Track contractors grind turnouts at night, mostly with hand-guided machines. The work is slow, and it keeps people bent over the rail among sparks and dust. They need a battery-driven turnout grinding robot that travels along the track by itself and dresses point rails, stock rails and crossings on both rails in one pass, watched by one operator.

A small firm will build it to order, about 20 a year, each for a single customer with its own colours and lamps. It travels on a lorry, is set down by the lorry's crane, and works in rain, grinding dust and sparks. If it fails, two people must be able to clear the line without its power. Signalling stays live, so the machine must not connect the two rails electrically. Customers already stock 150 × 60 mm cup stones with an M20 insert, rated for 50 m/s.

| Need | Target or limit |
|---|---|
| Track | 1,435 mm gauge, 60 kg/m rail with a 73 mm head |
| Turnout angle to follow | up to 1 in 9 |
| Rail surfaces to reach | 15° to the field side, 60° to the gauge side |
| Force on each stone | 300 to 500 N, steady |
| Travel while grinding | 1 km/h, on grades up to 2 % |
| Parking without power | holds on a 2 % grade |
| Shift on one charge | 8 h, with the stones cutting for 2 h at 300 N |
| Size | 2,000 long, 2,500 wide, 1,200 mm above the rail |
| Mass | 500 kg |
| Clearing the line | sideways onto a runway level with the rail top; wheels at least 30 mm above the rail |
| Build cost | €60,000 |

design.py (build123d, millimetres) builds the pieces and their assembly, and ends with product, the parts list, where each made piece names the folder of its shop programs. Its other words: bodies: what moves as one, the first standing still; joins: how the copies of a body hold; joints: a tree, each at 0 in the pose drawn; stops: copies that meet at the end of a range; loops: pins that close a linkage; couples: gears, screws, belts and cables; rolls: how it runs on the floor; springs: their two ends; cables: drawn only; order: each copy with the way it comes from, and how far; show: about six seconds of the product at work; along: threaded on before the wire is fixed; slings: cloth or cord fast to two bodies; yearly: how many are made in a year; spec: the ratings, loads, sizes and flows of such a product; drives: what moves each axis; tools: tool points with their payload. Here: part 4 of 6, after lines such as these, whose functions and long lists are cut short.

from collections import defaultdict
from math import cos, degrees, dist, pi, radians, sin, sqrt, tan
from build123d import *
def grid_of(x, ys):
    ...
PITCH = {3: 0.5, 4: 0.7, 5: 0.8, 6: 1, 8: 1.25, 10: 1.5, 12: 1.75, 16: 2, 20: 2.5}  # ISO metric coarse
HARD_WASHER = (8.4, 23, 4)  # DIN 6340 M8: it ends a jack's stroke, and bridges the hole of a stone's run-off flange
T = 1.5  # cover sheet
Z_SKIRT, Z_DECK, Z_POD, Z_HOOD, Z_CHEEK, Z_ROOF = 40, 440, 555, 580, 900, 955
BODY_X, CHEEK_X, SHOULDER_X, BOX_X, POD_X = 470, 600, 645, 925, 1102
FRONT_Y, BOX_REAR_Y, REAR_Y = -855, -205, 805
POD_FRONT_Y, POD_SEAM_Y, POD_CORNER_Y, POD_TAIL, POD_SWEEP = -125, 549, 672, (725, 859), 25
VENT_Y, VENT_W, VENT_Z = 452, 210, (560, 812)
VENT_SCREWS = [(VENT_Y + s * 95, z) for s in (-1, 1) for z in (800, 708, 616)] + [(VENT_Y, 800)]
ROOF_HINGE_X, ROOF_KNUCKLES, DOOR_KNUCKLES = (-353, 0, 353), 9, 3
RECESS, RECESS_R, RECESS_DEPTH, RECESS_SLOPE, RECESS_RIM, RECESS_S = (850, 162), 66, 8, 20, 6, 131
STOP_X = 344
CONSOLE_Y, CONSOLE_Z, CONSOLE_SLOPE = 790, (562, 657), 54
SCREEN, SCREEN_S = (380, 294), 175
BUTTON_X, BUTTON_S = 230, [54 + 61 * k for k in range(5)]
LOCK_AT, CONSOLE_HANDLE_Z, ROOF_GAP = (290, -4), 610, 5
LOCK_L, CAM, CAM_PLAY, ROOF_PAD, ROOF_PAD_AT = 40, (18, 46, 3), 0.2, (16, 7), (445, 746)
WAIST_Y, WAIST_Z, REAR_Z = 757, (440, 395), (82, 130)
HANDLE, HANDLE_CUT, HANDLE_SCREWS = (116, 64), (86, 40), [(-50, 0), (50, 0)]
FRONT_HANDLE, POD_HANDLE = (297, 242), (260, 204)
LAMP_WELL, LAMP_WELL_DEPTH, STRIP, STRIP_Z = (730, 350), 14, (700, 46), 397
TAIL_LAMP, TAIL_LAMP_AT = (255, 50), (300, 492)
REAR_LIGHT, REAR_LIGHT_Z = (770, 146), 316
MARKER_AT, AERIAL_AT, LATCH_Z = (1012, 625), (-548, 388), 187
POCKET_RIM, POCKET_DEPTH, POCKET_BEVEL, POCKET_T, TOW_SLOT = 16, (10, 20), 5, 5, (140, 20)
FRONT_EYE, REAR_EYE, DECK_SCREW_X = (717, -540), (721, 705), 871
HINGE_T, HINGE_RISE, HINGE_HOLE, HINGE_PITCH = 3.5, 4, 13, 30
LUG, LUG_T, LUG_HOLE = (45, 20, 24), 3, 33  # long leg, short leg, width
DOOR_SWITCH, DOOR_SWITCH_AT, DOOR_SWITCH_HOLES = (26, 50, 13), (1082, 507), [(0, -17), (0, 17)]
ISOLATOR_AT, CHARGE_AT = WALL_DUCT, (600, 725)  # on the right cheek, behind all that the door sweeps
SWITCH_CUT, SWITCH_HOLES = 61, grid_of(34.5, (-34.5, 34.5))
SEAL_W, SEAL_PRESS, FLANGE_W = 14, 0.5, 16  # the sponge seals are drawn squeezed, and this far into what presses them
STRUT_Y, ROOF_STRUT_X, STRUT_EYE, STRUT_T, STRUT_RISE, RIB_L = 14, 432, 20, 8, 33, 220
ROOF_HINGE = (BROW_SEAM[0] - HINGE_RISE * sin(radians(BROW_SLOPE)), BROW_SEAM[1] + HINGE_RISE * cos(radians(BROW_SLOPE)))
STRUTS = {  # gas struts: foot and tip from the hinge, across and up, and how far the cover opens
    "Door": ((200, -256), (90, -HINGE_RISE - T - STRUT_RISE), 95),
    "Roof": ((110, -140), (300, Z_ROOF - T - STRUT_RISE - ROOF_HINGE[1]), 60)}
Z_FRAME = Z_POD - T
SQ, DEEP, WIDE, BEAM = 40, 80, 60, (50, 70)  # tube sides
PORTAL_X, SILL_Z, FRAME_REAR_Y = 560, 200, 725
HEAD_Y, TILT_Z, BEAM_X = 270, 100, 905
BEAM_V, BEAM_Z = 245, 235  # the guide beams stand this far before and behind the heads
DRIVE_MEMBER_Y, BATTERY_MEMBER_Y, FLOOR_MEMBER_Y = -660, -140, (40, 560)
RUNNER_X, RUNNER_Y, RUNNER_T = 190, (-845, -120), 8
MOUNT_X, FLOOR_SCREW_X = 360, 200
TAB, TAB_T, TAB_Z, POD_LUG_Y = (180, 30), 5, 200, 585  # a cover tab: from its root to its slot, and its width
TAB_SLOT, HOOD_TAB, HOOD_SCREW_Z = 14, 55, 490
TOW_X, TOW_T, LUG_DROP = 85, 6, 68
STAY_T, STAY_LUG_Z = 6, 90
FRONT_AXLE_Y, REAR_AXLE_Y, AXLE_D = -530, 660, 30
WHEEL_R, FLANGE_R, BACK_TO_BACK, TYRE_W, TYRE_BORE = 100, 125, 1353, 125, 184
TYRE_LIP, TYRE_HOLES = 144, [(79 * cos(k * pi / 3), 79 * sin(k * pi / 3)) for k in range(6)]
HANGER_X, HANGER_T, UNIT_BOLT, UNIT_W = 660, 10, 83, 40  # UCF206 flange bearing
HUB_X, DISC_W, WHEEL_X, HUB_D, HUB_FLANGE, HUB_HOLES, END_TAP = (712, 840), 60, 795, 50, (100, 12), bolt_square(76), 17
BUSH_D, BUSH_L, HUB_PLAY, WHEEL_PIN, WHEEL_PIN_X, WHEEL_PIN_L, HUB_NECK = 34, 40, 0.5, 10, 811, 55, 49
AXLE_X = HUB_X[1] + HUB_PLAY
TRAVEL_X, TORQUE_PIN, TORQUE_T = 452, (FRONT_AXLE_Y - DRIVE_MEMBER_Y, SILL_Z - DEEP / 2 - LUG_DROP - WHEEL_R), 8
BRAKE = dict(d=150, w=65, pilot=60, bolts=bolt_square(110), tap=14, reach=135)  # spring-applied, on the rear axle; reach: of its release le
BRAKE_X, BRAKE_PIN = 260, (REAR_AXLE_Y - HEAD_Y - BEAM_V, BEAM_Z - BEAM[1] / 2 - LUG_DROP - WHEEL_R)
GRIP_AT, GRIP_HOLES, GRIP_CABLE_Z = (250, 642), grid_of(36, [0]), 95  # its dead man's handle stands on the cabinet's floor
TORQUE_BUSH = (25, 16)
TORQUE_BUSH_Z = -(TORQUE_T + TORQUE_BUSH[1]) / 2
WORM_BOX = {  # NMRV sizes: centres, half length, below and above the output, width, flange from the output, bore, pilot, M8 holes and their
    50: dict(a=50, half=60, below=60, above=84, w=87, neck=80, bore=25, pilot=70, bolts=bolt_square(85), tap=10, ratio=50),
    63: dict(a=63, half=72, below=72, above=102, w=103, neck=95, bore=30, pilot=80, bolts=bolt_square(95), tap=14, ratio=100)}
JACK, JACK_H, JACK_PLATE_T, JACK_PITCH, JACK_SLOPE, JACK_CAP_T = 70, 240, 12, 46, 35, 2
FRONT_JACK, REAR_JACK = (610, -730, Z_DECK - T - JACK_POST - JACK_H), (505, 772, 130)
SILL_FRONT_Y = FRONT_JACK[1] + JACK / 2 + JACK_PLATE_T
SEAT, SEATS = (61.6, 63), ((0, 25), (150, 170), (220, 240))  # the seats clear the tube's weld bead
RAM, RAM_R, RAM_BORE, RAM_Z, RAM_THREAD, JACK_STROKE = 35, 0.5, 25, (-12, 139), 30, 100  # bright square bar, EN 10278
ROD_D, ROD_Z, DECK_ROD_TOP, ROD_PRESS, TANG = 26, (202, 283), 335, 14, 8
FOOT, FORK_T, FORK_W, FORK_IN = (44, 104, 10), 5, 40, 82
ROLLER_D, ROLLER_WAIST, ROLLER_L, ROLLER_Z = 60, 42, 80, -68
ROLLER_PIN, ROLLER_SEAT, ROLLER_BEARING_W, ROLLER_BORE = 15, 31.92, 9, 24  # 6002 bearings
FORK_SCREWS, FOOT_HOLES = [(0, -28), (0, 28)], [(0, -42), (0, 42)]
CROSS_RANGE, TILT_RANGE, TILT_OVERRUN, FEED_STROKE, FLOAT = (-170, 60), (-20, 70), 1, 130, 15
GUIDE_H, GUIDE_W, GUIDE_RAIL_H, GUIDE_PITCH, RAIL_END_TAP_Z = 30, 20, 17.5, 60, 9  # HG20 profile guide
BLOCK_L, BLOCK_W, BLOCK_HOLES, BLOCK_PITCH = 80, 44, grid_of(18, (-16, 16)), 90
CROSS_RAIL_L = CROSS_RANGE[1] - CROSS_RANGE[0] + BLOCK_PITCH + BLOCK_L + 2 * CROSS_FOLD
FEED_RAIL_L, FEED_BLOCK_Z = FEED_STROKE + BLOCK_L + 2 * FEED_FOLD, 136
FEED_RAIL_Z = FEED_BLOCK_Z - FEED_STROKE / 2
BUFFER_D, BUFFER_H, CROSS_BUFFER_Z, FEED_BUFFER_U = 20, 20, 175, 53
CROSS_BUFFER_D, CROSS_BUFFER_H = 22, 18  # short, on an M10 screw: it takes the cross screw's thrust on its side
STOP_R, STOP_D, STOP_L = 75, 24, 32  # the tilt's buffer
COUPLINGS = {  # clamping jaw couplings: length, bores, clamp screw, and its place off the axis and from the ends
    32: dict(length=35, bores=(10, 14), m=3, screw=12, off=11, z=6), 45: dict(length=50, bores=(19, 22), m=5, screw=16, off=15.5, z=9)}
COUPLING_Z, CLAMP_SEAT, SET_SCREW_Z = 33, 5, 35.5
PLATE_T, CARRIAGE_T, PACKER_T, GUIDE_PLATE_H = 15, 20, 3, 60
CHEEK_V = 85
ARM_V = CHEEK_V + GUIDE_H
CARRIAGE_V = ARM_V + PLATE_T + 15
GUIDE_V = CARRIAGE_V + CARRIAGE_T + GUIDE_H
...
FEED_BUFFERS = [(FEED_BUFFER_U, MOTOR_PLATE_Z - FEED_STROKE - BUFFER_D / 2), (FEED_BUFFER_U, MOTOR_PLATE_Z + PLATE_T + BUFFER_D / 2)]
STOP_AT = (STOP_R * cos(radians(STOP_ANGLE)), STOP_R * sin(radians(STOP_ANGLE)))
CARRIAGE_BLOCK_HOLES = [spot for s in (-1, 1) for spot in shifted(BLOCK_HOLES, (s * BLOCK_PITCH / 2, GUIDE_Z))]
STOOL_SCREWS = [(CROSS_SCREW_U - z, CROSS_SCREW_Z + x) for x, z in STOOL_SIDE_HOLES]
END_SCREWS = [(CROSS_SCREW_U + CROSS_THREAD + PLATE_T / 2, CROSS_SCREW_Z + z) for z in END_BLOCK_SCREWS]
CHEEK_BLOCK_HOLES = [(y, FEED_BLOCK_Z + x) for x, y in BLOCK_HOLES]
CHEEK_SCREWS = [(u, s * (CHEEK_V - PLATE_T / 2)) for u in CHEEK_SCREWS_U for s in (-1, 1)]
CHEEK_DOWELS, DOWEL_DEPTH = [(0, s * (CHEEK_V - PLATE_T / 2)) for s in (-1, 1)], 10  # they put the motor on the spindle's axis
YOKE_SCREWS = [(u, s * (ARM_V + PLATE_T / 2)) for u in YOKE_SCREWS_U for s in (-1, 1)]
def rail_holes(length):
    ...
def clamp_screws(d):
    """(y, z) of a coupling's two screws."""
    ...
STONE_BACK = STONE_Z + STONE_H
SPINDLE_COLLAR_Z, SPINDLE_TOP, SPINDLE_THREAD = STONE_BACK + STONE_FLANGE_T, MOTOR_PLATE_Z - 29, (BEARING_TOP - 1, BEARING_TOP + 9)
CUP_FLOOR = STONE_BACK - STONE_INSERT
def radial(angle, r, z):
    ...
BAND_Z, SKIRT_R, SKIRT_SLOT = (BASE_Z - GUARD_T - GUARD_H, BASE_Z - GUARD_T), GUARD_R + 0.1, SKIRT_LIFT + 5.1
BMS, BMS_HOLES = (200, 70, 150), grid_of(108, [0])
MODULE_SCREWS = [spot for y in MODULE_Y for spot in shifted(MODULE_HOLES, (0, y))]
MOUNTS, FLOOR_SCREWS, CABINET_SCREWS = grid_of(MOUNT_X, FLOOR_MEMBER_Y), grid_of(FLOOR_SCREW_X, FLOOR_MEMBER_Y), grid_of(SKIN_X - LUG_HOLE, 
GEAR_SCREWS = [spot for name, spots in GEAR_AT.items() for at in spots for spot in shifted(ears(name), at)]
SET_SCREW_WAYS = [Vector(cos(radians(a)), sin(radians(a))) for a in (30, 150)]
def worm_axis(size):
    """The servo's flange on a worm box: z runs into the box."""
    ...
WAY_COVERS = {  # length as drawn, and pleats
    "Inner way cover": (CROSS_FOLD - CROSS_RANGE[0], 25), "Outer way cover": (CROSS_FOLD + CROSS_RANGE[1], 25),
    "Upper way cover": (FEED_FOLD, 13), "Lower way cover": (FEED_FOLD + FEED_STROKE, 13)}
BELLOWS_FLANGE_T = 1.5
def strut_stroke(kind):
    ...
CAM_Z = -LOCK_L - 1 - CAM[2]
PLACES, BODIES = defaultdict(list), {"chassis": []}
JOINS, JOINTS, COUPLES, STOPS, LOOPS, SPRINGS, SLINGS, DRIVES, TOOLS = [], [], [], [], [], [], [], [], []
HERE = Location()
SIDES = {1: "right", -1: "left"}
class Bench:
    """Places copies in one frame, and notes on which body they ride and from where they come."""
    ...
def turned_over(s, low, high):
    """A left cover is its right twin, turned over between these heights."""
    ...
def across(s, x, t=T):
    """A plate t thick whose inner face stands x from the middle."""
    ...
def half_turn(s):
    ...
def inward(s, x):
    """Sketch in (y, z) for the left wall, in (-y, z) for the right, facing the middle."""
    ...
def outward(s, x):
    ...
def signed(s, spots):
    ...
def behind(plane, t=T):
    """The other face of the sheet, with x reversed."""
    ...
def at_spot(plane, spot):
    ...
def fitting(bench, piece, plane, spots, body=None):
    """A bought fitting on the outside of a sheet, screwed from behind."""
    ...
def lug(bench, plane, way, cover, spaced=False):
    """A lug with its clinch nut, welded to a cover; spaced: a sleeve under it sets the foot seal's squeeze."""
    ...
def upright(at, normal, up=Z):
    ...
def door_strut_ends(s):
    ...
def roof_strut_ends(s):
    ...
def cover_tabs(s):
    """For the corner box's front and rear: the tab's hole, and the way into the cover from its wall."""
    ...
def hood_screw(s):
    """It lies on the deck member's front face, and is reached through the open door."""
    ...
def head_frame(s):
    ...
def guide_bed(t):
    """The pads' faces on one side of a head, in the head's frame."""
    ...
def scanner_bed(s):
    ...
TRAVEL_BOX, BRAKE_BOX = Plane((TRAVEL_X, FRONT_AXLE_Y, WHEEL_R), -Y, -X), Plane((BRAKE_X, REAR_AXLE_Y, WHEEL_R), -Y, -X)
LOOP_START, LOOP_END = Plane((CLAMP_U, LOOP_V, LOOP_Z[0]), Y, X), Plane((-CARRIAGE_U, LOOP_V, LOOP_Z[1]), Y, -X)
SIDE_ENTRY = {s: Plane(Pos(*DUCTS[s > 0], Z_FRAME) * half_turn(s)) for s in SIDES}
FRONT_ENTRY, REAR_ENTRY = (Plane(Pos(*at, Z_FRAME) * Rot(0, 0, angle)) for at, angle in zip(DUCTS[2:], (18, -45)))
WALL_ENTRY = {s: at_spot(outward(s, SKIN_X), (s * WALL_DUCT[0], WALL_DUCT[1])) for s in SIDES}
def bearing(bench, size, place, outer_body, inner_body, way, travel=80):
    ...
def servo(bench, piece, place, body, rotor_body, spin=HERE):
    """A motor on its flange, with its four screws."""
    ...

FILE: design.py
def worm_drive(bench, axis, size, plate, body, output):
    """Worm box, servo and the plate that takes its torque, in the box's frame. Gives the servo's two parts."""
    rotor, inlet = f"{axis} rotor", worm_axis(size)
    _, wheel, shaft = bench.unit((f"Worm box {size}", HERE, body), (f"Worm wheel {size}", HERE, output), (f"Worm shaft {size}", inlet, rotor))
    motor = servo(bench, "Tilt servo" if size == 50 else "Travel servo", inlet, body, rotor)
    holder = bench.put(plate, way=-Z)
    if size == 63:  # the box rides on the axle, and the bush lets it follow
        bench.put("Torque bush", Pos(*TORQUE_PIN, TORQUE_BUSH_Z), way=-Z, press=[holder])
    bench.screws(8, 16 if size == 50 else 20, under(-TORQUE_T), WORM_BOX[size]["bolts"])
    bench.joint(rotor, "hinge", body, inlet.origin, X)
    COUPLES.append({"follows": rotor, "drive": axis, "ratio": WORM_BOX[size]["ratio"], "between": [shaft, wheel], "unit": True})
    return motor


def weld_frame(shop):
    f, sills, posts, tops, jack_plates, eye_arms = shop.aside("frame"), {}, {}, {}, {}, {}
    for s, hand in SIDES.items():
        g, x = f.aside(f"{hand} side frame"), s * PORTAL_X
        tops[s] = g.put("Top beam", Pos(x, 0, Z_FRAME))
        posts[s] = [g.put("Post", Pos(x, y, SILL_TOP), way=-Z, weld=[tops[s]]) for y in (BEAM_FACES[0] - DEEP / 2, BEAM_FACES[1] + DEEP / 2)]
        sills[s] = [g.put(piece, Pos(x, 0, SILL_Z), way=-Z, weld=[post]) for piece, post in zip(("Front sill", "Rear sill"), posts[s])]
        outriggers = {}
        for sill, y in zip(sills[s], (FRONT_AXLE_Y, REAR_AXLE_Y)):
            outriggers[y] = g.put("Outrigger", at_spot(outward(s, 0), (s * y, SILL_Z)), way=s * X, weld=[sill])
            g.put("Axle hanger", at_spot(outward(s, HANGER_X), (s * y, WHEEL_R)), way=s * X, weld=[outriggers[y]])
        rail = g.put(f"{hand.title()} hinge rail", Pos(s * HINGE_RAIL_X, 0, Z_FRAME - SQ / 2), way=s * X, weld=[tops[s]])
        post = g.put("Eye post", Pos(x + s * (DEEP - SQ) / 2, FRONT_EYE[1], SILL_TOP), weld=[sills[s][0], outriggers[FRONT_AXLE_Y]])
        for piece, (eye_x, y), z, others in (("Front eye arm", FRONT_EYE, EYE_ARM_Z, [post]), ("Rear eye arm", REAR_EYE, Z_FRAME - SQ / 2, [tops[s], rail])):
            arm = g.put(piece, Pos(0, y, z) * half_turn(s), weld=others)
            g.put("Eye boss", Pos(s * eye_x, y, z), weld=[arm])
            eye_arms.setdefault(s, arm)
        jack_plates[s] = g.put("Front jack plate", Plane((s * FRONT_JACK[0], SILL_FRONT_Y - JACK_PLATE_T * (s < 0), FRONT_JACK[2]), s * X, -s * Y), way=-Y, weld=sills[s][:1])
        f.fit(g, s * X)
    low, high = SILL_TOP - SQ / 2, Z_FRAME - SQ / 2
    drive, middle, rear = [f.put(piece, Pos(0, y, z), way=-Z, weld=[sills[s][y > 0] for s in SIDES]) for piece, y, z in
                           (("Drive member", DRIVE_MEMBER_Y, SILL_Z), ("Cross member", BATTERY_MEMBER_Y, low), ("Cross member", FRAME_REAR_Y - SQ / 2, low))]
    beams = {t: f.put("Guide beam", Pos(0, HEAD_Y + t * BEAM_V, BEAM_Z), way=-t * Y, weld=[m[s][t > 0] for m in (sills, posts) for s in SIDES]) for t in SIDES}
    f.put("Strut foot", *[upright(door_strut_ends(s)[0] + Y * STRUT_EYE / 2, Y, -Z) for s in SIDES], weld=[beams[-1]])
    f.put("Pod stay", *[turned_over(s, POD_STAY_Z, POD_STAY_Z + TAB_T) * Pos(0, 0, POD_STAY_Z) for s in SIDES], weld=[beams[1]])
    for s in SIDES:
        for t in SIDES:
            f.put("Guide pad", *[head_frame(s) * guide_bed(t) * Pos(GUIDE_U + u, GUIDE_Z, -PAD[2]) for u in PAD_U], way=-s * t * Y, weld=[beams[s * t]])
        f.put("Guide pad", scanner_bed(s).offset(-PAD[2]), way=-Y, weld=[beams[-1]])
        f.put("Cable clamp", head_frame(s) * LOOP_START.location, weld=[beams[-s]])
        f.put("Loop trough", head_frame(s) * Pos(CLAMP_U + 15, LOOP_V, GUIDE_Z + BEAM[1] / 2), weld=[beams[-s]])
    floor_ys = (*FLOOR_MEMBER_Y, FRAME_REAR_Y - SQ / 2)
    floor_members = f.put("Floor member", *[Pos(0, y, high) for y in floor_ys], weld=tops.values())
    deck = f.put("Deck member", Pos(0, DECK_MEMBER_Y, high), way=-Y, weld=tops.values())
    for s in SIDES:
        runner = f.put("Runner", Pos(s * RUNNER_X, 0, SILL_TOP), weld=[drive, middle])
        f.put("Panel stay", across(s, STAY_X, STAY_T), way=-Y, weld=[drive, runner])
        for (hole, _), root in zip(cover_tabs(s), (jack_plates[s], sills[s][0])):
            f.put("Cover tab", Plane(hole - s * X * TAB[0], s * X, Z), way=s * X, travel=250, weld=[root])
        f.put("Hood tab", Plane(hood_screw(s) + Z * HOOD_TAB, -Z, Y), way=-Y, weld=[deck])
        for (y, z), root in zip(TOW_LUGS.values(), (drive, rear)):
            f.put("Torque lug", at_spot(outward(s, TOW_X - HANGER_T), (s * y, z)), way=-Z, weld=[root])
    for box, pin, root in ((TRAVEL_BOX, TORQUE_PIN, drive), (BRAKE_BOX, BRAKE_PIN, beams[1])):
        f.put("Torque lug", box.location * Pos(*pin, TORQUE_BUSH_Z - HANGER_T), way=-Z, weld=[root])
    f.put("Rear jack plate", *[Plane((s * REAR_JACK[0], FRAME_REAR_Y + JACK_PLATE_T * (s > 0), REAR_JACK[2]), s * X, -s * Y) for s in SIDES], way=Y, weld=[rear])
    for tube_name, y in zip(floor_members, floor_ys):
        f.put("Rivet nut", *[Pos(*at, Z_FRAME) for at in grid_of(MOUNT_X, [y]) + [at for at in FLOOR_SCREWS if at[1] == y]], crimp=[tube_name])
    for s in SIDES:
        f.put("Rivet nut", Pos(s * DECK_SCREW_X, FRONT_EYE[1], Z_DECK - T), crimp=[eye_arms[s]])
    shop.fit(f)


def fit_running_gear(shop):
    g = shop.aside("travel drive", TRAVEL_BOX)
    motor = worm_drive(g, "front axle", 63, "Torque arm", "chassis", "front axle")
    shop.fit(g, -X, 150)
    shop.screws(10, 25, TRAVEL_BOX.offset(TORQUE_BUSH_Z + TORQUE_BUSH[1]), [TORQUE_PIN])
    # 750 W servo, 2.4 N m, through 100:1 at 50 %; 160 degrees a second is 1 km/h.
    DRIVES.append({"joint": "front axle", "by": motor, "rated": 118, "peak": 220, "speed": 160, "brake": True})
    g = shop.aside("parking brake", BRAKE_BOX)  # 40 N m would hold the robot on a grade of 7 %
    g.unit(("Parking brake", HERE, None), ("Brake rotor", HERE, "rear axle"))
    g.put("Torque bush", Pos(*BRAKE_PIN, TORQUE_BUSH_Z), way=-Z, press=[g.put("Brake arm", way=-Z)])
    g.screws(8, 20, under(-TORQUE_T), BRAKE["bolts"])
    shop.fit(g, -X, 100)
    shop.screws(10, 25, BRAKE_BOX.offset(TORQUE_BUSH_Z + TORQUE_BUSH[1]), [BRAKE_PIN])
    for body, piece, y, key_x in (("front axle", "Drive axle", FRONT_AXLE_Y, TRAVEL_KEY_X), ("rear axle", "Idler axle", REAR_AXLE_Y, BRAKE_KEY_X)):
        place = Plane((0, y, WHEEL_R), Y, X)
        g = shop.aside(f"keyed {body}", place, body)
        g.put(piece)
        g.put("Axle key", Pos(0, 0, key_x), way=Y, travel=20)
        shop.fit(g, X, 1800)
        shop.joint(body, "hinge", "chassis", place.origin, X)
        for s, hand in SIDES.items():
            w = Bench(shop.frame * Plane(place.origin, s * Y, s * X).location, body)
            w.steps = shop.steps
            w.unit(("Flange bearing", Pos(0, 0, UNIT_X), "chassis"), ("Flange bearing ring", Pos(0, 0, UNIT_X), body), travel=400)
            for way in SET_SCREW_WAYS:
                w.put("Set screw", facing(way * (AXLE_D / 2 + 6) + Z * (UNIT_X + SET_SCREW_Z), way, Z), way=way, travel=10)
            w.screws(10, 25, level(UNIT_X + 13), grid_of(UNIT_BOLT / 2, (-UNIT_BOLT / 2, UNIT_BOLT / 2)), "chassis")
            w.put("Hub washer", Pos(0, 0, UNIT_X + UNIT_W), travel=350)
            g = w.aside(f"{hand} wheel of the {body}")
            tyre = g.put("Tyre", Pos(0, 0, BACK_TO_BACK / 2))
            g.put("Wheel centre", Pos(0, 0, WHEEL_X - DISC_W), way=-Z, travel=150, press=[tyre])
            g.screws(6, 25, level(BACK_TO_BACK / 2 + TYRE_W), TYRE_HOLES)
            hub = g.put("Wheel hub", Pos(0, 0, HUB_X[0]), way=-Z, travel=200)
            for k in (1, 0):
                g.put("Wheel bush", Pos(0, 0, HUB_X[0] + k * BUSH_L), way=-Z, travel=150, press=[hub])
            g.screws(8, 70, level(WHEEL_X), HUB_HOLES)
            w.fit(g)
            w.put("Axle cap", Pos(0, 0, AXLE_X))
            w.screws(10, 20, level(AXLE_X + 6), O)
            head = facing((0, HUB_NECK / 2, WHEEL_PIN_X), Y, Z)
            pin = w.put("Wheel pin", head, way=Y, travel=WHEEL_PIN_L + 5)
            w.put("Pin clip", head.offset(4.5 - WHEEL_PIN_L), way=head.y_dir, travel=40, clamp=[pin])


def fit_jack(shop, name, place, front):
    j, screw, ram, rod, roller = shop.aside(name, place), f"{name} screw", f"{name} ram", f"{name} rod", f"{name} roller"
    leg = j.put("Jack ram", body=ram)
    j.put("Jack foot", way=-Z, body=ram, weld=[leg])
    j.put("Bottom seat", travel=200)
    g = j.aside(f"{name} spindle", body=screw)
    spindle = g.put("Jack screw")
    g.put("Thrust washer", body="chassis")
    middle = g.put("Middle seat", body="chassis")
    g.put("Jack clip", Pos(0, 0, CLIP_Z), way=-X, travel=50)
    j.fit(g)
    stop = j.put("Jack stop washer", Pos(0, 0, SCREW_TIP_Z - HARD_WASHER[2]), way=-Z, body=screw)
    j.screws(8, 16, under(SCREW_TIP_Z - HARD_WASHER[2]), O, screw)
    spring = j.put("Jack spring", Pos(0, 0, SEATS[1][1]))
    socket = j.put("Deck rod" if front else "Jack rod", body=rod)
    top = j.put("Deck seat" if front else "Top seat", travel=150)
    if front:
        j.put("Jack casing", travel=360)
    else:
        g = j.aside(f"{name} casing")
        casing = g.put("Rear jack casing")
        g.put("Jack cap", JACK_TOP, weld=[casing])
        j.fit(g, Z, 360)
    j.screws(6, 12, end(-JACK / 2), JACK_TOP_SCREWS, kind="Button screw")
    j.screws(6, 12, facing((0, JACK / 2, 0), Y, -X), JACK_FACE_SCREWS, kind="Button screw")
    j.put("Roller fork", way=-Z, body=ram)
    j.screws(6, 16, under(FORK_Z - FORK_T), FORK_SCREWS, ram)
    g = j.aside(f"{name} roller and pin", end(0).location * Pos(0, ROLLER_Z))
    wheel = g.put("Roller", body=roller)
    pin = g.put("Roller pin", body=ram)
    for s in (-1, 1):
        outer, inner = bearing(g, 6002, facing(s * Z * (ROLLER_L / 2 - ROLLER_BEARING_W), s * Z), roller, ram, s * Z, 30)
        JOINS.extend([[outer, wheel, "press"], [inner, pin, "press"]])
    j.fit(g, -Z, 100)
    for s in (-1, 1):
        j.put("Roller bolt", facing((0, s * (FORK_IN / 2 + FORK_T), ROLLER_Z), s * Y), way=s * Y, travel=30, body=ram)
    shop.fit(j, -Y if front else Y, 200)
    shop.screws(6, 25, place * end(-JACK / 2 - JACK_PLATE_T).location, JACK_BOLTS)
    j.joint(screw, "hinge", "chassis", (0, 0, COLLAR_Z), Z, range=[0, JACK_STROKE / PITCH[20] * 360], after={rod: ROD_PRESS}, holds_by=[spindle, leg])
    j.joint(ram, "slide", "chassis", (0, 0, 0), -Z, range=[0, JACK_STROKE])
    j.joint(rod, "slide", screw, (0, 0, JACK_H), -Z, range=[0, ROD_PRESS])  # it drives the screw when pressed, and turns freely when up
    j.joint(roller, "hinge", ram, (0, 0, ROLLER_Z), Y)
    COUPLES.append({"follows": ram, "drive": screw, "ratio": PITCH[20] / 360, "between": [leg, spindle]})
    STOPS.extend([{"joint": ram, "at": 0, "between": [leg, spindle]}, {"joint": ram, "at": JACK_STROKE, "between": [leg, stop]},
                  {"joint": rod, "at": 0, "between": [socket, top]}, {"joint": rod, "at": ROD_PRESS, "between": [socket, spindle]}])
    SPRINGS.append({"copy": spring, "from": ["chassis", j.point((0, 0, SEATS[1][1]))], "to": [rod, j.point((0, 0, ROD_COLLAR_Z))]})


def clamp_up(bench, d, place, body):
    c = COUPLINGS[d]
    bench.screws(c["m"], c["screw"], place * side(CLAMP_SEAT).location, clamp_screws(d), body, travel=100)


def boot(bench, piece, place, body, other, **how):
    """A bellows or way cover, which folds between two bodies."""
    SLINGS.append([name := bench.put(piece, place, body=body, **how), body, other])
    return name


def screw_drive(g, hand, kind, nut_place, fixed, moving, stool_piece, cover, turn=HERE):
    """Ball screw, stool, bearing, bellows, coupling and servo, in the stool's frame. turn: of the servo's plug."""
    axis, motor = f"{hand} {kind.lower()}", f"{kind} servo"
    turning = f"{axis} screw"
    screw, ball_nut = g.unit((f"{kind} screw", HERE, turning), (f"{kind} nut", nut_place, moving), travel=200)
    g.screws(5, 20, level(max((nut_place * Pos(0, 0, z)).position.Z for z in (0, NUT_FLANGE[1]))), NUT_HOLES, moving)
    b = g.aside(f"{axis} stool", body=fixed)
    stool = b.put(stool_piece)
    b.put("Bearing shim", Pos(0, 0, SCREW_BEARING_W), way=-Z)
    outer, inner = bearing(b, 3201, HERE, fixed, turning, -Z)
    b.put("Bearing retainer", way=-Z)
    cuff = boot(b, cover, under(-RETAINER_T), fixed, moving, way=-Z)
    b.screws(5, 16, under(-RETAINER_T - BELLOWS_FLANGE_T), STOOL_HOLES)
    g.fit(b, Z, 300)
    if stool_piece == "Feed stool":
        g.screws(6, 25, level(STOOL_EAR_Z + STOOL_EARS[1]), STOOL_EAR_HOLES, fixed)
    g.put("Screw lock nut", Pos(0, 0, SCREW_BEARING_W), body=turning)
    clutch = g.put("Screw coupling", Pos(0, 0, COUPLING_Z), body=turning, clamp=[screw])
    case, rotor = servo(g, motor, Pos(0, 0, STOOL_L) * Rot(0, 180, 0) * turn, fixed, turning, turn)
    clamp_up(g, 32, Pos(0, 0, COUPLING_Z), turning)
    JOINS.extend([[outer, stool, "press"], [inner, screw, "press"], [clutch, rotor, "clamp"], [cuff, ball_nut, "clamp"]])
    g.joint(turning, "hinge", fixed, (0, 0, 0), Z)
    COUPLES.append({"follows": turning, "drive": axis, "ratio": 360 / SCREW_LEAD, "between": [screw, ball_nut], "unit": True})
    return screw, ball_nut, [case, rotor]


def way_cover_on(bench, piece, rail_end, fixed, moving, guide_block):
    """rail_end: x runs along the rail toward the block, and z out of its bed."""
    boot(bench, piece, rail_end, moving, fixed, way=-rail_end.x_dir, travel=WAY_COVERS[piece][0] + 15, clamp=[guide_block])
    bench.screws(5, 10, Plane(rail_end.from_local_coords((-2, 0, RAIL_END_TAP_Z)), rail_end.z_dir, -rail_end.x_dir), O, fixed)


def buffer(bench, plane, body=None, piece="Buffer", height=BUFFER_H, screw=(6, 30)):
    name = bench.put(piece, plane, way=plane.z_dir, travel=30, body=body)
    bench.screws(*screw, plane.offset(height), O, body)
    return name


def limit_switch(bench, plane, reach, body):
    """plane: the plate's outer face; the switch's tip stands reach behind it."""
    bench.put("Limit switch", plane.offset(-reach), way=plane.z_dir, body=body)
    bench.put("Switch nut", plane, way=plane.z_dir, body=body)


def fit_cross_slide(u, hand):
    """Guide plates, rails and the cross screw, on the beams' pads. Gives the servo's parts, the nut bracket and its two buffers."""
    carriage = f"{hand} carriage"
    for s in (1, -1):
        place = guide_bed(s)
        if s < 0:
            u.put("Guide packer", place, way=Y)
        g, back = u.aside(f"{hand} {'screw' if s > 0 else 'guide'} plate"), Plane((0, GUIDE_V + PLATE_T, 0), -X, Y)
        plate = g.put(*(("Screw plate", place) if s > 0 else ("Guide plate", place * Pos(0, 0, PACKER_T))))
        g.put("Guide dowel", *[place * Pos(*at, 1 - PAD[2]) for at in GUIDE_DOWELS], way=-s * Y, press=[plate])
        rail = place * Pos(GUIDE_U, GUIDE_Z, PLATE_T)
        g.put("Cross rail", rail, way=-s * Y)
        g.screws(5, 20, rail * Pos(0, 0, GUIDE_RAIL_H - 8.5), rail_holes(CROSS_RAIL_L))
        if s > 0:
            stops = [buffer(g, at_spot(end(GUIDE_V), at), piece="Cross buffer", height=CROSS_BUFFER_H, screw=(10, 35)) for at in CROSS_BUFFERS]
            d, nut_z = g.aside(f"{hand} cross drive", Plane((CROSS_SCREW_U, GUIDE_V - GUIDE_H, CROSS_SCREW_Z), Z, -X)), CROSS_SCREW_U - BRACKET_U
            bracket = d.put("Nut bracket", Pos(0, 0, nut_z - BRACKET_T), body=carriage)
            screw, ball_nut, motor = screw_drive(d, hand, "Cross", Pos(0, 0, nut_z), "chassis", carriage, "Motor stool", "Inner bellows")
            b = d.aside(f"{hand} end block", Pos(0, 0, -CROSS_THREAD))
            b.put("End block")
            _, inner = bearing(b, 6000, Pos(0, 0, -8), "chassis", f"{hand} cross screw", Z)
            boot(b, "Outer bellows", HERE, carriage, "chassis", clamp=[ball_nut])
            b.screws(5, 12, level(BELLOWS_FLANGE_T), STOOL_HOLES)
            JOINS.append([inner, screw, "press"])
            d.fit(b, -Z, 150)
            g.fit(d, -Y, 100)
            g.screws(5, 25, back, signed(-1, STOOL_SCREWS))
            g.screws(6, 25, back, signed(-1, END_SCREWS))
            for x in LIMIT_U:
                limit_switch(g, at_spot(back, (-x, LIMIT_Z)), PLATE_T + 4.5, "chassis")
        u.fit(g, -s * Y, 120)
        u.screws(6, 16, place * Pos(0, 0, PLATE_T - 6.5), GUIDE_SCREWS, travel=150)
    return motor, bracket, stops


TILT_BOX = end(-CARRIAGE_V - CARRIAGE_T - TORQUE_T)
SPINDLE_CLUTCH = Pos(0, 0, SPINDLE_TOP - 23) * half_turn(-1)
TILT_SWITCH_V, FLOAT_SENSOR_Z = ARM_V + PLATE_T + 1.5, SADDLE_TOP + FLOAT_SENSOR_GAP


def build_spindle(h, hand):
    """The carrier with its spindle, sprung on the nut saddle. Gives the guide blocks, the coupling, the motor plate and the saddle's spigot."""
    turning, saddle, blocks, floor = f"{hand} spindle", f"{hand} saddle", {}, BASE_Z + BASE_T
    h.put("Spindle base", Pos(0, 0, BASE_Z))
    g = h.aside(f"{hand} spindle cartridge")
    g.put("Spindle sleeve")
    spindle = g.put("Spindle", way=-Z, travel=150, body=turning)
    for z in (SPINDLE_BEARING_Z, BEARING_TOP - 15):
        _, inner = bearing(g, 7205, Pos(0, 0, z), h.body, turning, Z, 120)
        JOINS.append([inner, spindle, "press"])
        if z == SPINDLE_BEARING_Z:
            g.put("Inner spacer", Pos(0, 0, z + 15), body=turning)
            g.put("Outer spacer", Pos(0, 0, z + 15))
    g.put("Spindle lock nut", Pos(0, 0, BEARING_TOP), body=turning)
    g.put("Bearing cap", Pos(0, 0, SLEEVE_TOP + CAP_GAP))
    g.screws(4, 12, level(SLEEVE_TOP + CAP_GAP + CAP_T), CAP_HOLES)
    h.fit(g)
    h.screws(6, 25, level(floor + 10), SLEEVE_HOLES)
    h.put("Vibration sensor", Pos(*SENSOR_AT, floor))
    clutch = h.put("Spindle coupling", SPINDLE_CLUTCH, body=turning, clamp=[spindle])
    for s in (1, -1):
        g = h.aside(f"{hand} cheek {'AB'[s < 0]}", half_turn(s))
        cheek = g.put("Spindle cheek", end(CHEEK_V))
        for z, way in ((floor, -Z), (MOTOR_PLATE_Z, Z)):
            g.put("Cheek dowel", Pos(*CHEEK_DOWELS[1], z - DOWEL_DEPTH), way=way, travel=30, press=[cheek])
        blocks[s] = g.put("Guide block", facing((0, ARM_V, FEED_BLOCK_Z), -Y, Z), way=Y)
        g.screws(5, 20, end(CHEEK_V - PLATE_T), CHEEK_BLOCK_HOLES)
        h.fit(g, Z, 150)
    posts = h.put("Float post", *[Pos(*at, floor) for at in POSTS])
    h.screws(6, 25, under(BASE_Z + 6.5), CHEEK_SCREWS + POSTS)
    for spring, at in zip(h.put("Float spring", *[Pos(*at, floor) for at in POSTS], travel=120), POSTS):
        SPRINGS.append({"copy": spring, "from": [h.body, h.point((*at, floor))], "to": [saddle, h.point((*at, SADDLE_Z))]})
    g = h.aside(f"{hand} nut saddle", body=saddle)
    rider = g.put("Nut saddle", Pos(0, 0, SADDLE_Z))
    spigot = g.put("Cap spigot", Pos(FEED_U, 0, SADDLE_TOP), press=[rider])
    h.fit(g, Z, 100)
    sleeves = h.put("Float sleeve", *[Pos(*at, SADDLE_TOP) for at in POSTS])
    for spring, at in zip(h.put("Balance spring", *[Pos(*at, SADDLE_TOP) for at in POSTS]), POSTS):
        SPRINGS.append({"copy": spring, "from": [saddle, h.point((*at, SADDLE_TOP))], "to": [h.body, h.point((*at, MOTOR_PLATE_Z))]})
    g = h.aside(f"{hand} motor plate")
    plate = g.put("Motor plate", Pos(0, 0, MOTOR_PLATE_Z))
    g.put("Float sensor", Pos(*FLOAT_SENSOR_AT, FLOAT_SENSOR_Z))
    for z, way in ((MOTOR_PLATE_Z, -Z), (MOTOR_PLATE_Z + PLATE_T, Z)):
        g.put("Sensor nut", facing((*FLOAT_SENSOR_AT, z), way), way=way)
    h.fit(g, Z, 100)
    h.screws(6, 25, level(MOTOR_PLATE_Z + PLATE_T), CHEEK_SCREWS)
    h.screws(6, 50, level(MOTOR_PLATE_Z + PLATE_T), POSTS)
    h.joint(f"{hand} float", "slide", saddle, (FEED_U, 0, SADDLE_Z), Z, h.body, range=[0, FLOAT], after={f"{hand} feed": 2 * FLOAT})
    STOPS.extend({"joint": f"{hand} float", "at": at, "between": [rider, other]} for at, other in ((0, sleeves[0]), (FLOAT, posts[0])))
    return blocks, clutch, plate, spigot

def fit_stone(h, hand, spindle_body):
    """Guard, skirt, flanges and stone. Gives the stone."""
    g, skirt_body = h.aside(f"{hand} stone guard"), f"{hand} skirt"
    top = g.put("Guard top", Pos(0, 0, BASE_Z))
    g.put("Guard band", way=-Z, weld=[top])
    skirt = g.put("Guard skirt", way=-Z, body=skirt_body)
    for angle in SKIRT_SCREWS:
        face = radial(angle, SKIRT_R + SKIRT_T, SKIRT_SCREW_Z)
        washer = g.put("Skirt washer", face, way=face.z_dir, travel=20)
        screw = g.screws(5, 8, face.offset(1), O)
    h.fit(g, -Z, 150)
    h.screws(6, 16, under(BASE_Z - GUARD_T), GUARD_HOLES)
    h.joint(skirt_body, "slide", h.body, (0, 0, SKIRT_SCREW_Z), Z, range=[0, SKIRT_LIFT], holds_by=[washer, skirt])
    STOPS.extend({"joint": skirt_body, "at": at, "between": [skirt, screw]} for at in (0, SKIRT_LIFT))
    h.put("Stone flange", way=-Z, body=spindle_body, press=[f"Spindle-{len(PLACES['Spindle'])}"])
    stone, foot = h.put("Stone", Pos(0, 0, STONE_BACK), way=-Z, body=spindle_body), under(CUP_FLOOR - RUN_OFF[1])
    for piece, place in (("Run-off flange", level(CUP_FLOOR)), ("Stone washer", foot), ("Stone bolt", foot.offset(HARD_WASHER[2]))):
        h.put(piece, place, way=-Z, body=spindle_body)
    return stone


def fit_grinding_unit(shop, s, hand):
    carriage, yoke, saddle, carrier, turning = (f"{hand} {part}" for part in ("carriage", "yoke", "saddle", "carrier", "spindle"))
    u = shop.aside(None, head_frame(s))
    u.steps = shop.steps
    cross_motor, bracket, cross_stops = fit_cross_slide(u, hand)
    h = u.aside(f"{hand} head", body=carrier)
    feed_blocks, clutch, motor_plate, spigot = build_spindle(h, hand)
    trunnions = {}
    for t in (1, -1):
        g, rail = h.aside(f"{hand} yoke arm {'AB'[t < 0]}", body=yoke), facing((0, t * ARM_V, FEED_RAIL_Z), -t * Y, Z)
        outside = Plane((0, t * (ARM_V + PLATE_T), 0), -t * X, t * Y)
        lower, upper = (facing((x, t * ARM_V, z), -t * Y) for x, z in FEED_BUFFERS)
        arm = g.put("Yoke arm", end(ARM_V + PLATE_T if t > 0 else -ARM_V))
        trunnions[t] = g.put("Idler trunnion" if t > 0 else "Drive trunnion", outside, way=t * Y)
        flange = outside.offset(TRUNNION_FLANGE[1])
        g.put("Spring pin", *[at_spot(flange, spot) for spot in TRUNNION_PINS], way=t * Y, press=[arm, trunnions[t]])
        g.screws(6, 20, flange, TRUNNION_HOLES)
        if t > 0:
            stop = at_spot(outside, *signed(-1, [STOP_AT]))
            tilt_stop = g.put("Tilt buffer", stop, way=Y, travel=30)
            g.screws(10, 45, stop.offset(STOP_L), O)
        g.put("Feed rail", rail, way=-t * Y)
        g.screws(5, 20, rail.offset(GUIDE_RAIL_H - 8.5), rail_holes(FEED_RAIL_L))
        feed_stops = [buffer(g, lower)]
        h.fit(g, -Z)
        feed_stops.append(buffer(h, upper, yoke))
        for piece, k in (("Upper way cover", 1), ("Lower way cover", -1)):
            way_cover_on(h, piece, Plane(rail.origin + k * Z * FEED_RAIL_L / 2, -k * Z, -t * Y), yoke, carrier, feed_blocks[t])
    g, top = h.aside(f"{hand} feed drive", Pos(FEED_U, 0, FEED_STOOL_Z)), YOKE_Z + PLATE_T
    g.steps = h.steps
    h.put("Yoke top", Pos(0, 0, YOKE_Z), body=yoke)
    h.screws(8, 30, level(top), YOKE_SCREWS, yoke)
    body_up = under(SADDLE_TOP + NUT_FLANGE[1] - FEED_STOOL_Z).location
    *_, feed_motor = screw_drive(g, hand, "Feed", body_up, yoke, saddle, "Feed stool", "Feed bellows", half_turn(-1))
    h.put("Screw cap", Pos(FEED_U, 0, SADDLE_Z), way=-Z, travel=150, body=saddle, press=[spigot])
    limit_switch(h, at_spot(level(top), HOME_AT), YOKE_Z - MOTOR_PLATE_Z - 1.5, yoke)
    stone = fit_stone(h, hand, turning)  # before the motor: the flange is pressed on against an anvil on the spindle's top, not through the bearings
    spindle_motor = servo(h, "Spindle motor", under(MOTOR_PLATE_Z + PLATE_T), carrier, turning)
    clamp_up(h, 45, SPINDLE_CLUTCH, turning)
    JOINS.append([clutch, spindle_motor[1], "clamp"])
    cross_blocks, plates = {}, {}
    for t in (1, -1):
        g, inside = h.aside(f"{hand} carriage plate {'AB'[t < 0]}", half_turn(t), carriage), end(CARRIAGE_V)
        plates[t] = g.put("Idler carriage", end(CARRIAGE_V + CARRIAGE_T)) if t > 0 else g.put("Drive carriage", half_turn(t) * end(-CARRIAGE_V).location)
        outer, inner = bearing(g, 6205, inside.offset(-15), carriage, yoke, -Y)
        JOINS.extend([[outer, plates[t], "press"], [inner, trunnions[t], "press"]])
        for k in (-1, 1):
            cross_blocks[t, k * t] = g.put("Guide block", at_spot(end(GUIDE_V), (k * BLOCK_PITCH / 2, GUIDE_Z)), way=Y)
        g.screws(5, 20, inside.offset(-5.5), CARRIAGE_BLOCK_HOLES)
        h.fit(g, t * Y, 150)
    h.put("Tie bar", end(0).location * Pos(*TIE_AT), way=X, body=carriage)
    for t in (1, -1):
        h.screws(8, 35, Plane((0, t * (CARRIAGE_V + CARRIAGE_T), 0), -t * X, t * Y), signed(-t, TIE_SCREWS), carriage)
    for x, z in TILT_SWITCHES:
        limit_switch(h, facing((x, CARRIAGE_V + CARRIAGE_T, z), Y), CARRIAGE_V + CARRIAGE_T - TILT_SWITCH_V, carriage)
    h.put("Trunnion key", end(-ARM_V - PLATE_T - TRUNNION_KEY), travel=20, body=yoke)
    g = h.aside(f"{hand} tilt drive", TILT_BOX, carriage)
    tilt_motor = worm_drive(g, f"{hand} tilt", 50, "Tilt plate", carriage, yoke)
    h.fit(g, -Y, 150)
    h.screws(8, 25, TILT_BOX, TILT_PLATE_HOLES, carriage)

    def heel(t, t_plate):
        return facing((-CARRIAGE_U - t_plate, t * (CARRIAGE_V + CARRIAGE_T / 2), 0), -X, Z)

    mast = h.put("Cable mast", side(-CARRIAGE_U - CLAMP_T).location * Pos(LOOP_V, LOOP_Z[1]), way=-X, body=carriage)
    h.screws(6, 16, heel(-1, CLAMP_T), [(z, 0) for z in MAST_SCREWS_Z], carriage)
    h.put("Loop entry", LOOP_END, way=-X, travel=30, body=carriage, press=[mast])
    u.put("Loop entry", LOOP_START, way=-X, travel=30, press=[f"Cable clamp-{1 + (s < 0)}"])
    u.fit(h, X, 650)
    u.screws(8, 35, heel(1, BRACKET_T), [(z, 0) for z in NUT_BRACKET_Z], carriage)
    for (t, k), guide_block in cross_blocks.items():
        rail_end = Plane((GUIDE_U + k * CROSS_RAIL_L / 2, t * GUIDE_V, GUIDE_Z), -k * X, -t * Y)
        way_cover_on(u, "Outer way cover" if k > 0 else "Inner way cover", rail_end, "chassis", carriage, guide_block)
    shop.put("Rail scanner", scanner_bed(s), way=-Y)
    shop.screws(6, 40, scanner_bed(s).offset(SCANNER[2]), PAD_SCREWS)

    tilt_ends = [TILT_RANGE[0] - TILT_OVERRUN, TILT_RANGE[1] + TILT_OVERRUN]
    u.joint(f"{hand} cross", "slide", "chassis", (0, 0, GUIDE_Z), X, carriage, range=list(CROSS_RANGE))
    u.joint(f"{hand} tilt", "hinge", carriage, (0, 0, 0), -Y, yoke, range=tilt_ends)
    u.joint(f"{hand} feed", "slide", yoke, (0, 0, FEED_BLOCK_Z), -Z, saddle, range=[0, FEED_STROKE])
    u.joint(turning, "hinge", carrier, (0, 0, BEARING_TOP), Z)
    STOPS.extend({"joint": f"{hand} cross", "at": at, "between": [bracket, stop]} for at, stop in zip(CROSS_RANGE, cross_stops))
    STOPS.extend({"joint": f"{hand} tilt", "at": at, "between": [tilt_stop, plates[1]]} for at in tilt_ends)
    STOPS.extend({"joint": f"{hand} feed", "at": at, "between": [motor_plate, stop]} for at, stop in zip((FEED_STROKE, 0), feed_stops))
    thrust = 2 * pi * 0.9 / (SCREW_LEAD / 1000)  # N for each N m of a servo
    # Tilt: 1.27 N m through 4:1 at 95 % and 50:1 at 50 %; the worm box limits the peak.
    DRIVES.extend([{"joint": f"{hand} cross", "by": cross_motor, "rated": round(1.27 * thrust), "peak": round(3.8 * thrust), "speed": 50, "brake": True},
                   {"joint": f"{hand} tilt", "by": tilt_motor, "rated": 120, "peak": 180, "speed": 15, "brake": True},
                   {"joint": f"{hand} feed", "by": feed_motor, "rated": round(0.64 * thrust), "peak": round(1.9 * thrust), "speed": 50, "brake": True},
                   {"joint": turning, "by": spindle_motor, "rated": 8.4, "peak": 16, "speed": 4000 * 6, "brake": True}])
    TOOLS.append({"on": stone, "at": u.point((0, 0, STONE_Z)), "payload_kg": 50})


def fit_battery(shop):
    b, top = shop.aside("battery", Pos(0, BATTERY_Y, BATTERY_Z)), level(BATTERY_T)
    b.put("Battery base")
    b.put("Cell module", *[Pos(0, y, BATTERY_T) * half_turn(s) for s, y in zip(SIDES, MODULE_Y)], travel=250)
    b.screws(6, 16, top.offset(BATTERY_T), MODULE_SCREWS)
    b.put("Battery manager", at_spot(top, BMS_AT), travel=250)
    b.screws(4, 10, top.offset(3), shifted(BMS_HOLES, BMS_AT))
    g = b.aside("battery cover", top)
    cover = g.put("Battery cover")
    for s in SIDES:
        g.put("Battery end", outward(s, BATTERY[0] / 2 - T), way=s * X, weld=[cover])
    fitting(g, "Battery socket", facing((SOCKET_AT[0], BATTERY[1] / 2, SOCKET_AT[1]), Y, -X), grid_of(36, [0]))
    b.fit(g)
    b.screws(6, 10, top.offset(T), BATTERY_SCREWS)
    shop.fit(b, Z, 400)
    shop.screws(8, 20, Pos(0, BATTERY_Y, BATTERY_Z + BATTERY_T + T), BATTERY_BOLTS)


def fit_controls(shop):
    g = shop.aside("cabinet floor", Pos(0, 0, Z_FRAME))
    floor = g.put("Cabinet floor")
    g.put("Clinch nut M6", *[at_spot(under(), spot) for spot in flipped(shifted(GRIP_HOLES, GRIP_AT))], way=-Z, travel=30, press=[floor])
    g.put("Release handle", Pos(*GRIP_AT, FLOOR_T))
    g.screws(6, 12, level(FLOOR_T + 4), shifted(GRIP_HOLES, GRIP_AT))
    shop.fit(g, Z, 100)
    shop.screws(6, 16, level(Z_FRAME + FLOOR_T), FLOOR_SCREWS)
    for piece, planes in (("Cable entry", SIDE_ENTRY.values()), ("Front entry", [FRONT_ENTRY]), ("Rear entry", [REAR_ENTRY])):
        shop.put(piece, *planes, travel=30, press=[floor])
    shop.put("Rubber mount", *[Pos(*at, Z_FRAME + FLOOR_T) for at in MOUNTS])
    g = shop.aside("control tray", Pos(0, 0, TRAY_Z))
    tray = g.put("Control tray")
    g.put("Clinch nut M4", *[at_spot(under(-TRAY_T), spot) for spot in flipped(GEAR_SCREWS)], way=-Z, travel=30, press=[tray])
    g.put("Board post", *[Pos(*spot, -TRAY_T) for spot in shifted(BOARD_HOLES, BOARD_AT)], way=-Z, travel=30, press=[tray])
    for name, spots in GEAR_AT.items():
        g.put(name, *[Pos(*at) for at in spots], travel=150)
    g.screws(4, 8, level(3), GEAR_SCREWS)
    g.put("Interface board", Pos(*BOARD_AT, BOARD_POST), travel=150)
    g.screws(3, 6, level(BOARD_POST + BOARD_T), shifted(BOARD_HOLES, BOARD_AT))
    shop.fit(g)
    shop.screws(6, 10, level(TRAY_Z), MOUNTS)


def tow_pocket(g, end_name, face, depth, panel):
    """face: the panel's inner face, looking into the robot."""
    rim = g.put(f"{end_name} pocket rim", face, way=face.z_dir, weld=[panel])
    back = g.put(f"{end_name} pocket back", face.offset(depth), way=face.z_dir, weld=[rim])
    g.put(f"{end_name} tow link", *[Plane((s * TOW_X, TOW_ROOT_Y[end_name], TOW_LUGS[end_name][1]), face.z_dir, s * X) for s in SIDES], way=face.z_dir, weld=[back])


def tow_screws(shop, end_name):
    for s in SIDES:
        shop.screws(10, 16, outward(s, TOW_X + TOW_T), signed(s, [TOW_LUGS[end_name]]))


def fit_front(shop):
    for s, hand in SIDES.items():
        post = (s * (FRONT_JACK[0] - 24), FRONT_JACK[1])
        shop.put("Deck post", Pos(*post, FRONT_JACK[2] + JACK_H), travel=60)
        g = shop.aside(f"{hand} corner box")
        wall = g.put(f"{hand.title()} box wall")
        g.put("Box deck", turned_over(s, Z_DECK - T, Z_DECK), weld=[wall])
        for hole, way in cover_tabs(s):
            lug(g, Plane(hole - way * LUG_HOLE, way, Z), way, wall)
        g.put("Clinch nut M6", *[at_spot(inward(s, BOX_X - T), spot) for spot in signed(-s, HATCH_SCREWS)], way=-s * X, travel=30, press=[wall])
        g.put("Wheel hatch", across(s, BOX_X), way=s * X)
        g.screws(6, 12, outward(s, BOX_X + T), signed(s, HATCH_SCREWS), kind="Button screw")
        shop.fit(g, Z, 700)
        shop.screws(6, 8, level(Z_DECK), [post], kind="Black screw")
        shop.screws(6, 16, level(Z_DECK), [(s * DECK_SCREW_X, FRONT_EYE[1])], kind="Black screw")
        shop.screws(6, 12, under(TAB_Z - TAB_T), [(hole.X, -hole.Y) for hole, _ in cover_tabs(s)])
        shop.put("Lifting eye", Pos(s * FRONT_EYE[0], FRONT_EYE[1], Z_DECK))
    g = shop.aside("front panel")
    panel = g.put("Front panel")
    rim = g.put("Lamp well rim", way=Y, weld=[panel])
    g.put("Lamp well back", way=Y, weld=[rim])
    tow_pocket(g, "Front", behind(end(FRONT_Y)), POCKET_DEPTH[0], panel)
    g.put("Front bumper", way=-Y, weld=[panel])
    g.put("Panel deck", *[turned_over(s, Z_DECK - T, Z_DECK) for s in SIDES], weld=[panel])
    for s in SIDES:
        lug(g, Plane((s * RUNNER_X, FRONT_Y + T, BATTERY_Z), Y, Z), Y, panel)
        lug(g, Plane((s * (STAY_X + STAY_T), FRONT_Y + T, STAY_LUG_Z), Y, s * X), Y, panel)
    fitting(g, "Light strip", at_spot(end(FRONT_Y + T + LAMP_WELL_DEPTH), (0, STRIP_Z)), lamp_holes(STRIP))
    for s in SIDES:
        fitting(g, "Handle", at_spot(end(FRONT_Y), (s * FRONT_HANDLE[0], FRONT_HANDLE[1])), HANDLE_SCREWS)
    shop.fit(g, -Y)
    tow_screws(shop, "Front")
    shop.screws(6, 16, under(SILL_TOP), grid_of(RUNNER_X, [-FRONT_Y - T - LUG_HOLE]))
    for s in SIDES:
        shop.screws(6, 16, inward(s, STAY_X), [(-s * (FRONT_Y + T + LUG_HOLE), STAY_LUG_Z)])
    g = shop.aside("hood on its deck")
    deck = g.put("Shoulder deck")
    for s, hand in SIDES.items():
        lug(g, Plane(hood_screw(s) + (s * LUG_HOLE, -TAB_T, 0), -s * X, -Y), -Z, g.put(f"{hand.title()} shoulder", way=s * X, weld=[deck]))
    h = g.aside("hood")
    skin = h.put("Hood skin")
    for s in SIDES:
        cheek = h.put("Hood side", across(s, SKIN_X), way=s * X, weld=[skin])
        for y in HOOD_LUG_Y:
            lug(h, Plane((s * SKIN_X, y, Z_POD), -s * X, Z), -Z, cheek)
    g.fit(h)
    g.screws(6, 10, under(Z_FRAME), flipped(grid_of(SKIN_X - LUG_HOLE, HOOD_LUG_Y)))
    shop.fit(g)
    for s in SIDES:  # with these two out, the hood lifts off the battery
        shop.screws(6, 12, facing(hood_screw(s), Y), O)


def fit_rear(shop):
    g, back = shop.aside("rear panel"), facing((0, REAR_Y, 0), Y, -X)
    panel = g.put("Rear panel")
    for s in SIDES:
        g.put("Rear side", across(s, SKIN_X), way=s * X, weld=[panel])
    tow_pocket(g, "Rear", behind(back), POCKET_DEPTH[1], panel)
    g.put("Rear bumper", back, way=Y, weld=[panel])
    g.put("Lug", *[Plane((s * LOCK_AT[0], CONSOLE_Y + CAM_Z + CAM[2] + CAM_PLAY + LUG_T, Z_POD), -Y, Z) for s in SIDES], weld=[panel])  # the roof's locks catch behind these
    fitting(g, "Rear light", at_spot(back, (0, REAR_LIGHT_Z)), lamp_holes(REAR_LIGHT))
    for s in SIDES:
        fitting(g, "Tail lamp", at_spot(back.offset(WAIST_Y - REAR_Y), (s * TAIL_LAMP_AT[0], TAIL_LAMP_AT[1])), lamp_holes(TAIL_LAMP))
    g.put("Sill seal", way=Y, glue=[panel])
    shop.fit(g, Y)
    tow_screws(shop, "Rear")
    shop.screws(6, 16, level(Z_POD), grid_of(MOUNT_X, [FRAME_REAR_Y - SQ / 2]))
    for s in SIDES:
        shop.screws(5, 10, inward(s, SKIN_X), signed(-s, [(FRAME_REAR_Y + JACK_PLATE_T / 2, z) for z in REAR_SCREWS_Z]))


def hinge_on(bench, piece, plane, body):
    """plane: the cover's face at the seam, with y toward the fixed side."""
    bench.unit((piece, plane, "chassis"), (piece + " leaf", plane, body), way=plane.z_dir, travel=60)
    for s, carrier in ((1, "chassis"), (-1, body)):
        bench.put("Hinge screw", *[plane.location * Pos(*spot, HINGE_T) for spot in hinge_holes([0], s * HINGE_HOLE)], way=plane.z_dir, travel=15, body=carrier)


def strut_pin(bench, at, pin_way, body, *sideways):
    """It is brought up from below."""
    bench.put("Strut pin", facing(at - pin_way * STRUT_EYE / 2, pin_way), body=body)
    bench.by_way_of(pin_way * 60, *sideways, -Z * (at.Z - Z_SKIRT + 20))


def gas_strut(bench, kind, name, cover, ends, pin_way):
    """Hung rod downward on its foot pin; the tip pin goes in once the cover is on."""
    (foot, tip), tube_body, rod_body = ends, f"{name} strut", f"{name} strut rod"
    place = Plane(tip, pin_way, foot - tip)
    pair = bench.unit((f"{kind} strut", place, tube_body), (f"{kind} strut rod", place, rod_body), way=pin_way, travel=30)
    strut_pin(bench, foot, pin_way, "chassis")
    bench.joint(rod_body, "hinge", "chassis", foot, pin_way)
    bench.joint(tube_body, "slide", rod_body, tip, -place.z_dir, range=[0, strut_stroke(kind)])
    LOOPS.append({"between": [tube_body, cover], "at": bench.point(tip), "axis": bench.way(pin_way)})
    STOPS.append({"joint": cover, "at": STRUTS[kind][2], "between": pair})
    return pair


def pilot_device(bench, piece, cap, plane, body=None):
    bench.unit((piece, plane, body), (cap, plane, body), way=plane.z_dir, travel=80)
    bench.put("Button nut", behind(plane), way=-plane.z_dir, travel=60, body=body)


def fit_cabinet(shop):
    """Brow, walls, cheeks and roof are joined on the bench, and go on over the control tray."""
    g, struts, feet, beds = shop.aside("cabinet"), {}, [], {}
    skin = g.put("Brow skin")
    g.put("Brow recess", at_spot(BROW, (0, -RECESS_S)), way=-BROW.z_dir, weld=[skin])
    bar = g.put("Hinge bar", BROW.location * Pos(0, -HINGE_HOLE, -T), way=-BROW.z_dir, weld=[skin])
    gutter = g.put("Gutter", BROW, way=-BROW.z_dir, weld=[bar])
    brow_foot = g.put("Brow flange", way=Y, weld=[skin])
    for s in SIDES:
        wall = g.put("Cabinet wall", across(s, SKIN_X), way=s * X, weld=[skin, bar, brow_foot])
        g.put("Strut boss", facing(roof_strut_ends(s)[0] + s * X * STRUT_EYE / 2, s * X), way=-s * X, weld=[wall])
        feet.append(g.put("Foot flange", across(s, SKIN_X - FLANGE_W, FLANGE_W), way=-s * X, weld=[wall]))
        for y in WALL_LUG_Y:
            lug(g, Plane((s * SKIN_X, y, FOOT_Z + T), -s * X, Z), -s * X, wall, spaced=True)
        beds[s] = wall, g.put("Wall flange", across(s, SKIN_X - FLANGE_W, FLANGE_W), way=-s * X, weld=[wall])
    g.put("Foot bar", way=-Z, weld=feet)
    g.put("Gutter seal", BROW, way=BROW.y_dir, travel=80, glue=[gutter])
    for s, hand in SIDES.items():
        wall, flange = beds[s]
        g.put("Side seal", across(s, BODY_X - 0.5 - SEAL_W, SEAL_W), way=Y + Z, glue=[flange])
        g.put("Switch entry" if s > 0 else "Aerial entry", WALL_ENTRY[s], way=s * X, travel=30, press=[wall])
        inside, fan_t = at_spot(inward(s, SKIN_X), (-s * VENT_Y, FAN_Z)), FAN_T * (s < 0)
        if s < 0:  # the fan blows in, and the air leaves through the right filter only: the cabinet stands under pressure
            g.put("Fan", behind(inside, -FAN_T), way=X)
        g.put("Filter", mat := at_spot(outward(s, BODY_X), (s * VENT_Y, FAN_Z)), way=s * X)
        g.screws(4, 60 if s < 0 else 20, mat.offset(FILTER_T), FAN_HOLES)
        g.put("Fan nut", *[at_spot(inside.offset(fan_t), spot) for spot in FAN_HOLES], way=-s * X, travel=20)
        pilot_device(g, "Emergency stop", "Stop mushroom", at_spot(BROW.offset(-RECESS_DEPTH), (s * STOP_X, -RECESS_S)))
        struts[s] = gas_strut(g, "Roof", f"{hand} roof", "roof", roof_strut_ends(s), -s * X)
    fit_roof(g, struts)
    band = fit_cheeks(g)
    shop.put("Foot seal", glue=["Cabinet floor-1"])
    shop.fit(g, Z, 500)
    shop.screws(6, 20, under(Z_FRAME), flipped(CABINET_SCREWS))
    shop.put("Aerial", Pos(*AERIAL_AT, Z_CHEEK), magnet=[band])


def fit_cheeks(shop):
    """Gives the left one's band."""
    for s, hand in SIDES.items():
        g = shop.aside(f"{hand} cheek cover")
        band = g.put("Cheek band", across(s, BODY_X, CHEEK_X - T - BODY_X))
        for (y, z), way in CHEEK_LUGS:
            lug(g, Plane((s * BODY_X, y, z), way, s * X), -s * X, band)
        g.put("Cheek floor", across(s, BODY_X, CHEEK_X - T - BODY_X), way=-Z, weld=[band])
        plate = g.put("Switch cheek side" if s > 0 else "Cheek side", across(s, CHEEK_X - T), way=s * X, weld=[band])
        g.put("Clinch nut M6", *[at_spot(inward(s, CHEEK_X - T), spot) for spot in signed(-s, VENT_SCREWS)], way=-s * X, travel=30, press=[plate])
        g.put("Vent plate", across(s, CHEEK_X), way=s * X)
        g.screws(6, 12, outward(s, CHEEK_X + T), signed(s, VENT_SCREWS), kind="Button screw")
        if s > 0:
            for piece, at in (("Isolator", ISOLATOR_AT), ("Charge socket", CHARGE_AT)):
                fitting(g, piece, at_spot(side(CHEEK_X), at), SWITCH_HOLES)
        shop.fit(g, s * X, 200)
        shop.screws(6, 10, inward(s, SKIN_X), signed(-s, cheek_lug_holes()))
        shop.by_way_of(-s * X * 80, Y * 12, -Z * 400)
    return band


def fit_roof(shop, struts):
    """It swings up from the rear, with the console."""
    g, locks = shop.aside("roof with its console", body="roof"), {}
    roof, screen = g.put("Roof"), at_spot(CONSOLE, (0, SCREEN_S))
    g.put("Nut plate", *[BROW.location * Pos(x, HINGE_HOLE, -T) for x in ROOF_HINGE_X], way=-BROW.z_dir, weld=[roof])
    for s in SIDES:
        cheek = g.put("Roof side", across(s, SKIN_X), way=s * X, weld=[roof])
        g.put("Roof flange", across(s, SKIN_X - FLANGE_W, FLANGE_W), way=-s * X, weld=[cheek])
        g.put("Strut rib", upright(roof_strut_ends(s)[1] + s * X * STRUT_EYE / 2, s * X), way=-Z, weld=[roof])
    pads = g.put("Roof pad", *[Pos(*spot, CONSOLE_Z[0]) for spot in grid_of(ROOF_PAD_AT[0], ROOF_PAD_AT[1:])], way=-Z, glue=[roof])
    JOINS.append([*g.unit(("Screen", screen, None), ("Screen glass", screen, None), way=CONSOLE.z_dir), "glue"])
    g.screws(4, 6, behind(CONSOLE), SCREEN_HOLES)
    kinds = [("Selector switch", "Selector knob"), ("Push button", "Red cap")] + 3 * [("Push button", "Green cap")]
    for (piece, cap), s in zip(kinds, BUTTON_S):
        pilot_device(g, piece, cap, at_spot(CONSOLE, (BUTTON_X, s)))
    fitting(g, "Handle", CONSOLE_FRONT, HANDLE_SCREWS)
    for s, hand in SIDES.items():
        lock, plane = f"{hand} lock", at_spot(CONSOLE_FRONT, (-s * LOCK_AT[0], LOCK_AT[1]))
        pair = g.unit(("Cam lock", plane, None), ("Lock plug", plane, lock), way=Y)
        g.put("Lock nut", behind(plane), way=-Y)
        g.put("Lock cam", plane, way=-Y, body=lock)
        g.screws(5, 10, behind(plane, -CAM_Z), O, lock)
        locks[lock] = 90
        g.joint(lock, "hinge", "roof", plane.origin, s * Y, range=[0, locks[lock]], holds_by=pair)
    shop.fit(g)
    shop.by_way_of((0, 8, 12), (0, 0, 500))
    for x in ROOF_HINGE_X:
        hinge_on(shop, "Roof hinge", Plane(at_spot(BROW, (x, 0)).origin, -X, BROW.z_dir), "roof")
    for s in SIDES:
        strut_pin(shop, roof_strut_ends(s)[1], -s * X, "roof")
    shop.joint("roof", "hinge", "chassis", (0, *ROOF_HINGE), X, range=[0, STRUTS["Roof"][2]], after=locks, holds_by=struts[1])
    STOPS.append({"joint": "roof", "at": 0, "between": [pads[0], "Rear panel-1"]})


def pod_face(s, y, z):
    """On a pod's outer side, with x toward the rear."""
    return Plane((s * POD_X, y, z), Y, s * X)


def fit_pod(shop, s, hand):
    switch = at_spot(level(POD_STAY_Z + TAB_T), (s * DOOR_SWITCH_AT[0], DOOR_SWITCH_AT[1]))  # it senses the door's wall, 5.5 away
    shop.put("Door switch", switch)
    shop.screws(4, 20, switch.offset(DOOR_SWITCH[2]), DOOR_SWITCH_HOLES)
    g = shop.aside(f"{hand} pod")
    wall = g.put(f"{hand.title()} pod wall")
    strip = g.put("Seam strip", pod_face(s, POD_SEAM_Y, (Z_SKIRT + Z_FRAME) / 2).offset(-T), way=-s * X, weld=[wall])
    g.put("Pod top", turned_over(s, Z_FRAME, Z_POD), weld=[wall])
    fitting(g, "Marker lamp", at_spot(level(Z_POD), (s * MARKER_AT[0], MARKER_AT[1])), MARKER_HOLES)
    lug(g, Plane((s * (POD_X - T), POD_LUG_Y, POD_STAY_Z + TAB_T), -s * X, Z), -s * X, wall)
    shop.fit(g, Z, 700)
    shop.screws(6, 12, under(POD_STAY_Z), [(s * (POD_X - T - LUG_HOLE), -POD_LUG_Y)])
    return strip
